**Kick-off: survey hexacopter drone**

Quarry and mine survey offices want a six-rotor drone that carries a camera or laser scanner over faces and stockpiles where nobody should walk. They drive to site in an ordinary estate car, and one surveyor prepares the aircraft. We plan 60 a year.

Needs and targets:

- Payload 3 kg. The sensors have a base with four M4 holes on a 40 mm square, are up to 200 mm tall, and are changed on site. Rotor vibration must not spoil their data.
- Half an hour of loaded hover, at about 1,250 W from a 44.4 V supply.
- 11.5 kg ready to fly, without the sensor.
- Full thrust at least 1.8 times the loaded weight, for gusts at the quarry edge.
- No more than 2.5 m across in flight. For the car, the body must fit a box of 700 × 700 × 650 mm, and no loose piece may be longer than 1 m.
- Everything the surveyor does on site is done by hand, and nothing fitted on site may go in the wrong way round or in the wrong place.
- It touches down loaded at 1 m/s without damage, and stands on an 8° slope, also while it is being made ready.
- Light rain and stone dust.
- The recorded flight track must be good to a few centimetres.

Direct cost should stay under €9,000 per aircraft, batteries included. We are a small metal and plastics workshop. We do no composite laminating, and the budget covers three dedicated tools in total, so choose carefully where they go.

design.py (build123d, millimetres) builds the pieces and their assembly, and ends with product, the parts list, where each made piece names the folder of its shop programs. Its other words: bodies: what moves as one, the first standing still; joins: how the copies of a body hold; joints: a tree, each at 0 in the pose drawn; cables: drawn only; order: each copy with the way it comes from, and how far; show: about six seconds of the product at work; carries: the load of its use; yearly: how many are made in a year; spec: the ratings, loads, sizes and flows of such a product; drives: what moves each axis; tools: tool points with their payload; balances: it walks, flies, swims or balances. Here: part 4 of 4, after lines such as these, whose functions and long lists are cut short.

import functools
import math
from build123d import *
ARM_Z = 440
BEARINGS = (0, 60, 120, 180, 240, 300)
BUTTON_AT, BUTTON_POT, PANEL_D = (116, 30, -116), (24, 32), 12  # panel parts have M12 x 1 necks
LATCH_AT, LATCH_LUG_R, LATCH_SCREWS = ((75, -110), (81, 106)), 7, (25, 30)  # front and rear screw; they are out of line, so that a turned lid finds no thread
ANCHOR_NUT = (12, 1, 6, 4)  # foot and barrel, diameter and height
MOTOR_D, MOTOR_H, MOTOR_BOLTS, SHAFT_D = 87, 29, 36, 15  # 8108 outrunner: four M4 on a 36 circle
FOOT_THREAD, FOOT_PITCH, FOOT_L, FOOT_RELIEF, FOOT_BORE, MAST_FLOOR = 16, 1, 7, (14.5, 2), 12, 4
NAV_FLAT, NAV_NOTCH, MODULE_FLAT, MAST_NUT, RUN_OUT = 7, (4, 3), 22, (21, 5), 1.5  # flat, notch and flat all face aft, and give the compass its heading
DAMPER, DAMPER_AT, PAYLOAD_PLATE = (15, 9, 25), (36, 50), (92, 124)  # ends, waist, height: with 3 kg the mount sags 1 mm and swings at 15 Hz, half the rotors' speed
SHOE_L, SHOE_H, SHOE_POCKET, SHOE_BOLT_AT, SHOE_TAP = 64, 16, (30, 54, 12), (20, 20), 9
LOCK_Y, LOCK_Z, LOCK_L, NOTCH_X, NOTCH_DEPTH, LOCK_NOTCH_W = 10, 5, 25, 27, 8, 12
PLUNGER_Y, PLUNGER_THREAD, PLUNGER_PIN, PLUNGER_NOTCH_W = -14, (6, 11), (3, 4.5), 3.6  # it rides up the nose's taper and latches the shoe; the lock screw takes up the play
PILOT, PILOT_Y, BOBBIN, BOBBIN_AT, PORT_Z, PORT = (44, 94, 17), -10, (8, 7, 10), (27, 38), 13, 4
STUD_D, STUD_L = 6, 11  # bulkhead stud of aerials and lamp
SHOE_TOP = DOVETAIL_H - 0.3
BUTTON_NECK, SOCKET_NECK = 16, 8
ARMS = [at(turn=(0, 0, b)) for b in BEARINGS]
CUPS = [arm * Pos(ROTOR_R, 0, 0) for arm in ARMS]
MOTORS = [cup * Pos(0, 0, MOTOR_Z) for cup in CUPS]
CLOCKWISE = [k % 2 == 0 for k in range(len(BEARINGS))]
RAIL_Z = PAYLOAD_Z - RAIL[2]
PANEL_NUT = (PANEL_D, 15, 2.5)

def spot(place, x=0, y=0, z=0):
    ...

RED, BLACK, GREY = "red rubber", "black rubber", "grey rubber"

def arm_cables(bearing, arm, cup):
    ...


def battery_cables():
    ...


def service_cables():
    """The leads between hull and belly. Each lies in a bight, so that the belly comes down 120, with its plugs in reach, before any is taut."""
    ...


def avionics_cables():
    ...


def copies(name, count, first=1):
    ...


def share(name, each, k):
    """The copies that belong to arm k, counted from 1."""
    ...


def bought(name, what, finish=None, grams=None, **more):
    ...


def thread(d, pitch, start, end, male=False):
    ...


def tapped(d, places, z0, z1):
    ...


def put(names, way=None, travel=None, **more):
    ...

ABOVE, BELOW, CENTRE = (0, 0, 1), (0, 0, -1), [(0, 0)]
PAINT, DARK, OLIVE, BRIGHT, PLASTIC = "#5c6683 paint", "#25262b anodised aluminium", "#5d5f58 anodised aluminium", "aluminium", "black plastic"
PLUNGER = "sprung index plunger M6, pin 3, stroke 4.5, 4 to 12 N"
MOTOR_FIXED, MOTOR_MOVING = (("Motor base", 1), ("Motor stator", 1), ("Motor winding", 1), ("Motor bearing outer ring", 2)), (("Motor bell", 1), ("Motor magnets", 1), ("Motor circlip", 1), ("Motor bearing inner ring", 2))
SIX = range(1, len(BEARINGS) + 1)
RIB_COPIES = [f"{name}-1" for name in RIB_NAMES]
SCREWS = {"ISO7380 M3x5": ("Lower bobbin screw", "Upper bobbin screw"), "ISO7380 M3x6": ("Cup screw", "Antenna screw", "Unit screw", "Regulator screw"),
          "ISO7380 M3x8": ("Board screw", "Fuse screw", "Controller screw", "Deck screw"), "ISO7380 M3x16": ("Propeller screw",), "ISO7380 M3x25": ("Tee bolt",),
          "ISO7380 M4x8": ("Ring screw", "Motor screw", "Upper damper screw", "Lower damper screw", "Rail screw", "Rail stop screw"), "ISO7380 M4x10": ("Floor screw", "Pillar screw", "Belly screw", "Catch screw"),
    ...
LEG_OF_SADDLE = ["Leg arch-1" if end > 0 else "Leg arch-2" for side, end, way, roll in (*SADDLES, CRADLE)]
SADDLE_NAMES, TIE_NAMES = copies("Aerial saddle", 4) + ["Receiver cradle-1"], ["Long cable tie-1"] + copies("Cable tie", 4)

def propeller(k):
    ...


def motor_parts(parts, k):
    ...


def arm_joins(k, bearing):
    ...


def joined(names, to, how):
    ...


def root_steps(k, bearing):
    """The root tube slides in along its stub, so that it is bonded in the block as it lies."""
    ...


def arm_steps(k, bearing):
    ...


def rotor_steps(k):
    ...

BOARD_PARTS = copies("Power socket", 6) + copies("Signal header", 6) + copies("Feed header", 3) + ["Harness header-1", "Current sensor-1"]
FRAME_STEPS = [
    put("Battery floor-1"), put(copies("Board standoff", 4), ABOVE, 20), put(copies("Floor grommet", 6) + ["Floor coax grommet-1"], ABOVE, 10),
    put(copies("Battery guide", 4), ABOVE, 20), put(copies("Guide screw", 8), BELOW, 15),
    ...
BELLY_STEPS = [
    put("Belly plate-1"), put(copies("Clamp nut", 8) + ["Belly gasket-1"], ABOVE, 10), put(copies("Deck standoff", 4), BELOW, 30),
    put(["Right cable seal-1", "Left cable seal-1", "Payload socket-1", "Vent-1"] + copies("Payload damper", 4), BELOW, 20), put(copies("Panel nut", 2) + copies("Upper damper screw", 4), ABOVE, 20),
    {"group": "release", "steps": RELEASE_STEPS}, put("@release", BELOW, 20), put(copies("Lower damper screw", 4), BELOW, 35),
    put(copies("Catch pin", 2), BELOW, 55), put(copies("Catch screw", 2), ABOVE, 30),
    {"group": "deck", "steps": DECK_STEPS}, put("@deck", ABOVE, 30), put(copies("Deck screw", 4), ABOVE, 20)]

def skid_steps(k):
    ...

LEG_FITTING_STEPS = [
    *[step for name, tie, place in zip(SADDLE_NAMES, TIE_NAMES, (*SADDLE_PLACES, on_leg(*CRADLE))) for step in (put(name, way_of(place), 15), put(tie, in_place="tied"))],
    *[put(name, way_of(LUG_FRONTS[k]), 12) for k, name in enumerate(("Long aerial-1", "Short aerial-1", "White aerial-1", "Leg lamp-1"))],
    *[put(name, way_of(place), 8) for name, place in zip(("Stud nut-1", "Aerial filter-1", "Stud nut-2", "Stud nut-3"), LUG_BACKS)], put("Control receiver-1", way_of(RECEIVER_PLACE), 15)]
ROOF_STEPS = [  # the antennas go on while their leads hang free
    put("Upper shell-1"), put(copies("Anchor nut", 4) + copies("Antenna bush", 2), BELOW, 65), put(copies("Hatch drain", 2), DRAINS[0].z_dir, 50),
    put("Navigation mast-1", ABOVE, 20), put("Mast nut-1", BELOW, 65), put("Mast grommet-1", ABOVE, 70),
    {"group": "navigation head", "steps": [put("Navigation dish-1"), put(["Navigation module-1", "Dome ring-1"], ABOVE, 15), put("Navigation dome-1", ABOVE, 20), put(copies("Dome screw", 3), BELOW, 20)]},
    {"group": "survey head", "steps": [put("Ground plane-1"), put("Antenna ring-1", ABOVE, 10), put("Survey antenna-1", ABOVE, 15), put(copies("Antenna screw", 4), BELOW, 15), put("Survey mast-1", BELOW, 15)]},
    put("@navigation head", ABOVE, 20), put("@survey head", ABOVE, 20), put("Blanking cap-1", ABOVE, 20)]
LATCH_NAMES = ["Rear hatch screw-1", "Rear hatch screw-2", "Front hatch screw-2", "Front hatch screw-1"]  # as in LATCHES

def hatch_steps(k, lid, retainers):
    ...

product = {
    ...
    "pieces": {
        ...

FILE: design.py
        **bought("Safety button", "sealed push button M12, 5 V", "#a3202a plastic", 9, threads=[thread(PANEL_D, 1, (0, 0, 0), (0, 0, -10), True)]),
        **bought("Payload socket", "sealed panel socket M12, 8 poles of 2 A", "nickel", 10, threads=[thread(PANEL_D, 1, (0, 0, 0), (0, 0, -SOCKET_NECK), True)]),
        **bought("Vent", "membrane vent M12", PLASTIC, 2, threads=[thread(PANEL_D, 1, (0, 0, 0), (0, 0, -SOCKET_NECK), True)]),
        **{name: bought(name, "panel nut M12 x 1", "nickel", 2, threads=tapped(PANEL_D, CENTRE, 0, PANEL_NUT[2]))[name] for name in ("Button nut", "Panel nut")},
        **{name: bought(name, f"knurled screw DIN 464 M{d} x {length}{more}", "stainless steel", threads=[thread(d, pitch, (0, 0, 0), (0, 0, -length), True)], material="stainless steel 304")[name]
           for name, d, pitch, length, more in (("Front hatch screw", 3, 0.5, LATCH_SCREWS[0], ""), ("Rear hatch screw", 3, 0.5, LATCH_SCREWS[1], ""), ("Lock screw", 4, 0.7, LOCK_L, ", with nylon locking patch"))},
        **bought("Plunger body", PLUNGER, "stainless steel", 4, threads=[thread(PLUNGER_THREAD[0], 1, (0, 0, 0), (0, 0, -PLUNGER_THREAD[1]), True)]), **bought("Plunger pin", PLUNGER, PLASTIC, 2),
        **{name: bought(name, "spring pin ISO 8752 3 x 6", "stainless steel", material="stainless spring steel 301")[name] for name in ("Root pin", "Socket pin", "Spigot pin", "Neck pin")},
        **bought("Cup sleeve", "knurled compression limiter M3 x 3", "stainless steel", material="stainless steel 304"),
        **bought("Screw retainer", "nylon retaining washer M3", "white plastic", material="PA6"),
        **bought("Mast nut", "slotted ring nut M16 x 1", "nickel", threads=[thread(FOOT_THREAD, FOOT_PITCH, (0, 0, 0), (0, 0, MAST_NUT[1]))], material="brass C360"),
        **bought("Stud nut", "panel nut M6", "nickel", 1.5, threads=tapped(STUD_D, CENTRE, 0, 3)),
        **bought("Hatch washer", "nylon sealing washer M3", "white plastic", material="PA6"),
        **bought("Anchor nut", "bonded anchor nut M3", "stainless steel", threads=tapped(3, CENTRE, 0, -ANCHOR_NUT[3]), material="stainless steel 304"),
        **bought("Controller damper", "rubber bobbin 8 x 10, M3", "blue rubber", 1.5, threads=tapped(3, CENTRE, 0, 4) + tapped(3, CENTRE, BOBBIN[2], BOBBIN[2] - 4)),
        **bought("Payload damper", "waisted rubber bobbin 15 x 25, M4, 40 Shore A, 7.5 N/mm", BLACK, 9, threads=tapped(4, CENTRE, 0, 7) + tapped(4, CENTRE, DAMPER[2], DAMPER[2] - 7)),
        **bought("Floor grommet", "slit rubber grommet 14 / 18, groove 3", BLACK, material="rubber"), **bought("Coax grommet", "slit rubber grommet 9 / 12", BLACK, material="rubber"),
        **bought("Floor coax grommet", "slit rubber grommet 9 / 12, groove 3", BLACK, material="rubber"),
        **{name: bought(name, "blind rubber grommet 12, pierced and slit", BLACK, material="rubber")[name] for name in ("Right cable seal", "Left cable seal")},
        **bought("Mast grommet", "slit rubber cable bush 3.4 / 12", BLACK, material="rubber"),
        **bought("Skid cap", "rubber tube ferrule 12", BLACK, material="rubber"),
        **{name: bought(name, "cable tie 3.6", PLASTIC, material="PA6", flexible=True)[name] for name in ("Cable tie", "Long cable tie")},
        **{name: {"bought": standard} for standard, names in SCREWS.items() for name in names},
    },
    "bodies": {"frame": ["Tub-1"], **{f"rotor {k}": [*motor_parts(MOTOR_MOVING, k), propeller(k), f"Propeller plate-{k}", *share("Propeller screw", 4, k)] for k in SIX}},
    # Screws in metal threads are set with medium threadlocker, but for the thumb screws and those with lock nuts; masts and cap are bedded in sealant. These are not listed as joins
    "joins": [
        *joined(["Upper shell-1", "Button pot-1", *RIB_COPIES], "Tub-1", "glue"), *joined(RIB_COPIES + copies("Antenna bush", 2) + copies("Anchor nut", 4) + copies("Hatch drain", 2), "Upper shell-1", "glue"),
        *joined(RIB_COPIES, "Battery floor-1", "glue"), ["Hatch gasket-1", "Right lid-1", "glue"], ["Hatch gasket-2", "Left lid-1", "glue"],
        *[join for k, bearing in zip(SIX, BEARINGS) for join in arm_joins(k, bearing)],
        *joined(copies("Board standoff", 4), "Battery floor-1", "press"), *joined(BOARD_PARTS, "Distribution board-1", "solder"),
        *joined(copies("Clamp nut", 8) + copies("Deck standoff", 4), "Belly plate-1", "press"), ["Belly gasket-1", "Belly plate-1", "glue"], ["Stop pin-1", "Payload rail-1", "press"],
        *joined(["Navigation mast-1", "Navigation module-1"], "Navigation dish-1", "glue"), ["Ground plane-1", "Survey mast-1", "glue"], ["Control receiver-1", "Receiver cradle-1", "glue"],
        ["Mast grommet-1", "Navigation mast-1", "press"], *joined(["Right cable seal-1", "Left cable seal-1"], "Belly plate-1", "press"),
        *[[retainer, screw, "press"] for retainer, screw in zip(copies("Screw retainer", 4), LATCH_NAMES)],
        *[[f"Leg clamp-{k + 1}", f"Leg arch-{k // 2 % 2 + 1}", "clamp"] for k in range(8)],
        *[[cap, f"Skid-{k}", "press"] for k in (1, 2) for cap in share("Skid cap", 2, k)],
        *[[tie, held, "tie"] for tie, saddle, leg in zip(TIE_NAMES, SADDLE_NAMES, LEG_OF_SADDLE) for held in (saddle, leg)],
        *[[f"Battery strap-{k}", f"Battery-{pack}", "tie"] for k, pack in zip((1, 2, 3, 4), (1, 2, 2, 1))],
    ],
    "joints": [{"name": f"rotor {k}", "type": "hinge", "on": "frame", "moves": f"rotor {k}", "at": list(spot(MOTORS[k - 1], z=MOTOR_H / 2)), "axis": [0, 0, -1 if CLOCKWISE[k - 1] else 1]} for k in SIX],
    "drives": [{"joint": f"rotor {k}", "by": [f"Motor stator-{k}", f"Motor magnets-{k}"], "rated": 1.6, "peak": 2.2, "speed": 18000, "brake": False} for k in SIX],
    "tools": [{"on": "Payload shoe-1", "at": [0, 0, ARM_Z + RAIL_Z + SHOE_TOP - SHOE_H], "payload_kg": 3}],
    "carries": [{"on": ["Payload shoe-1"], "newtons": 30}],
    # Rails
    #   44.4 V: two 6S 16 Ah packs in series, by their docks (120 A), with the 125 A fuse between them, and 8 AWG through the current sensor to the distribution board;
    #   33 A in a loaded hover. The controllers' limits end full throttle at 3000 rpm: 6 x 18 A and the feeds make 110 A at most, on any state of charge.
    #   5 V, 3 A, twice: fused feeds of the board, two regulators, the flight controller's two inputs. It supplies receivers, radio, logger, sensor and lamp.
    #   12 V, 4 A: a fused feed, the payload regulator, two pairs of poles of the payload socket.
    # Each motor: three 16 AWG phases from its 60 A controller; that has two 14 AWG leads (XT60, arm plug and its own plug, 18 A peak) and a signal pair through the board from the flight controller.
    #   The motors have no brakes and no encoders: the controllers read and brake the rotors by their phases.
    # Navigation module, survey logger, telemetry radio, control receiver, payload socket (data, trigger, time pulse) and lamp: one lead each to a port of the flight controller.
    # Survey antenna and white aerial: coax to the logger. Long aerial, and short aerial through its filter: coax to the radio. Current sensor and voltage divider: the board's harness.
    # Packs: each reports its cells' voltages and its temperature on an isolated CAN bus, from dock to dock and on to the flight controller, which lands before either is empty.
    # Safety button: to the flight controller's output stage, where it blocks all six motor signals. Lifting out either pack opens the supply.
    "cables": [lead for b, arm, cup in zip(BEARINGS, ARMS, CUPS) for lead in arm_cables(b, arm, cup)] + battery_cables() + service_cables() + avionics_cables(),
    "order": [
        put("Tub-1"), put(RIB_COPIES, ABOVE, 110), put("Button pot-1", (-1, 0, 0), 30), put("Safety button-1", (1, 0, 0), 25), put("Button nut-1", (-1, 0, 0), 25),
        {"group": "inner frame", "steps": FRAME_STEPS}, put("@inner frame", ABOVE, 170),
        *[step for k, bearing in zip(SIX, BEARINGS) for step in root_steps(k, bearing)],
        put(copies("Battery strap", 4), in_place="threaded"),
        {"group": "roof", "steps": ROOF_STEPS}, put("@roof", ABOVE, 60),
        {"group": "belly", "steps": BELLY_STEPS}, put("@belly", BELOW, 80), put(copies("Belly screw", 4), BELOW, 60),
        put(copies("Leg clamp", 4), BELOW, 20), put(copies("Leg arch", 2), BELOW, 20), put(copies("Leg clamp", 4, 5), BELOW, 20), put(copies("Clamp screw", 8), BELOW, 30),
        *skid_steps(1), *skid_steps(2), *LEG_FITTING_STEPS,
        *[step for k, bearing in zip(SIX, BEARINGS) for step in arm_steps(k, bearing)], put(copies("Battery", 2), ABOVE, 110),
        *hatch_steps(1, "Right lid-1", (1, 4)), *hatch_steps(2, "Left lid-1", (2, 3)), *[step for k in SIX for step in rotor_steps(k)],
    ],
    "show": [{"move": {f"rotor {k}": 180 for k in SIX}, "seconds": 1.5}, {"move": {f"rotor {k}": 2160 for k in SIX}, "seconds": 4.5, "steady": True}],
    "spec": {"grams": 11500, "volts": 44.4, "watts": 1250, "run_hours": 0.5},
}
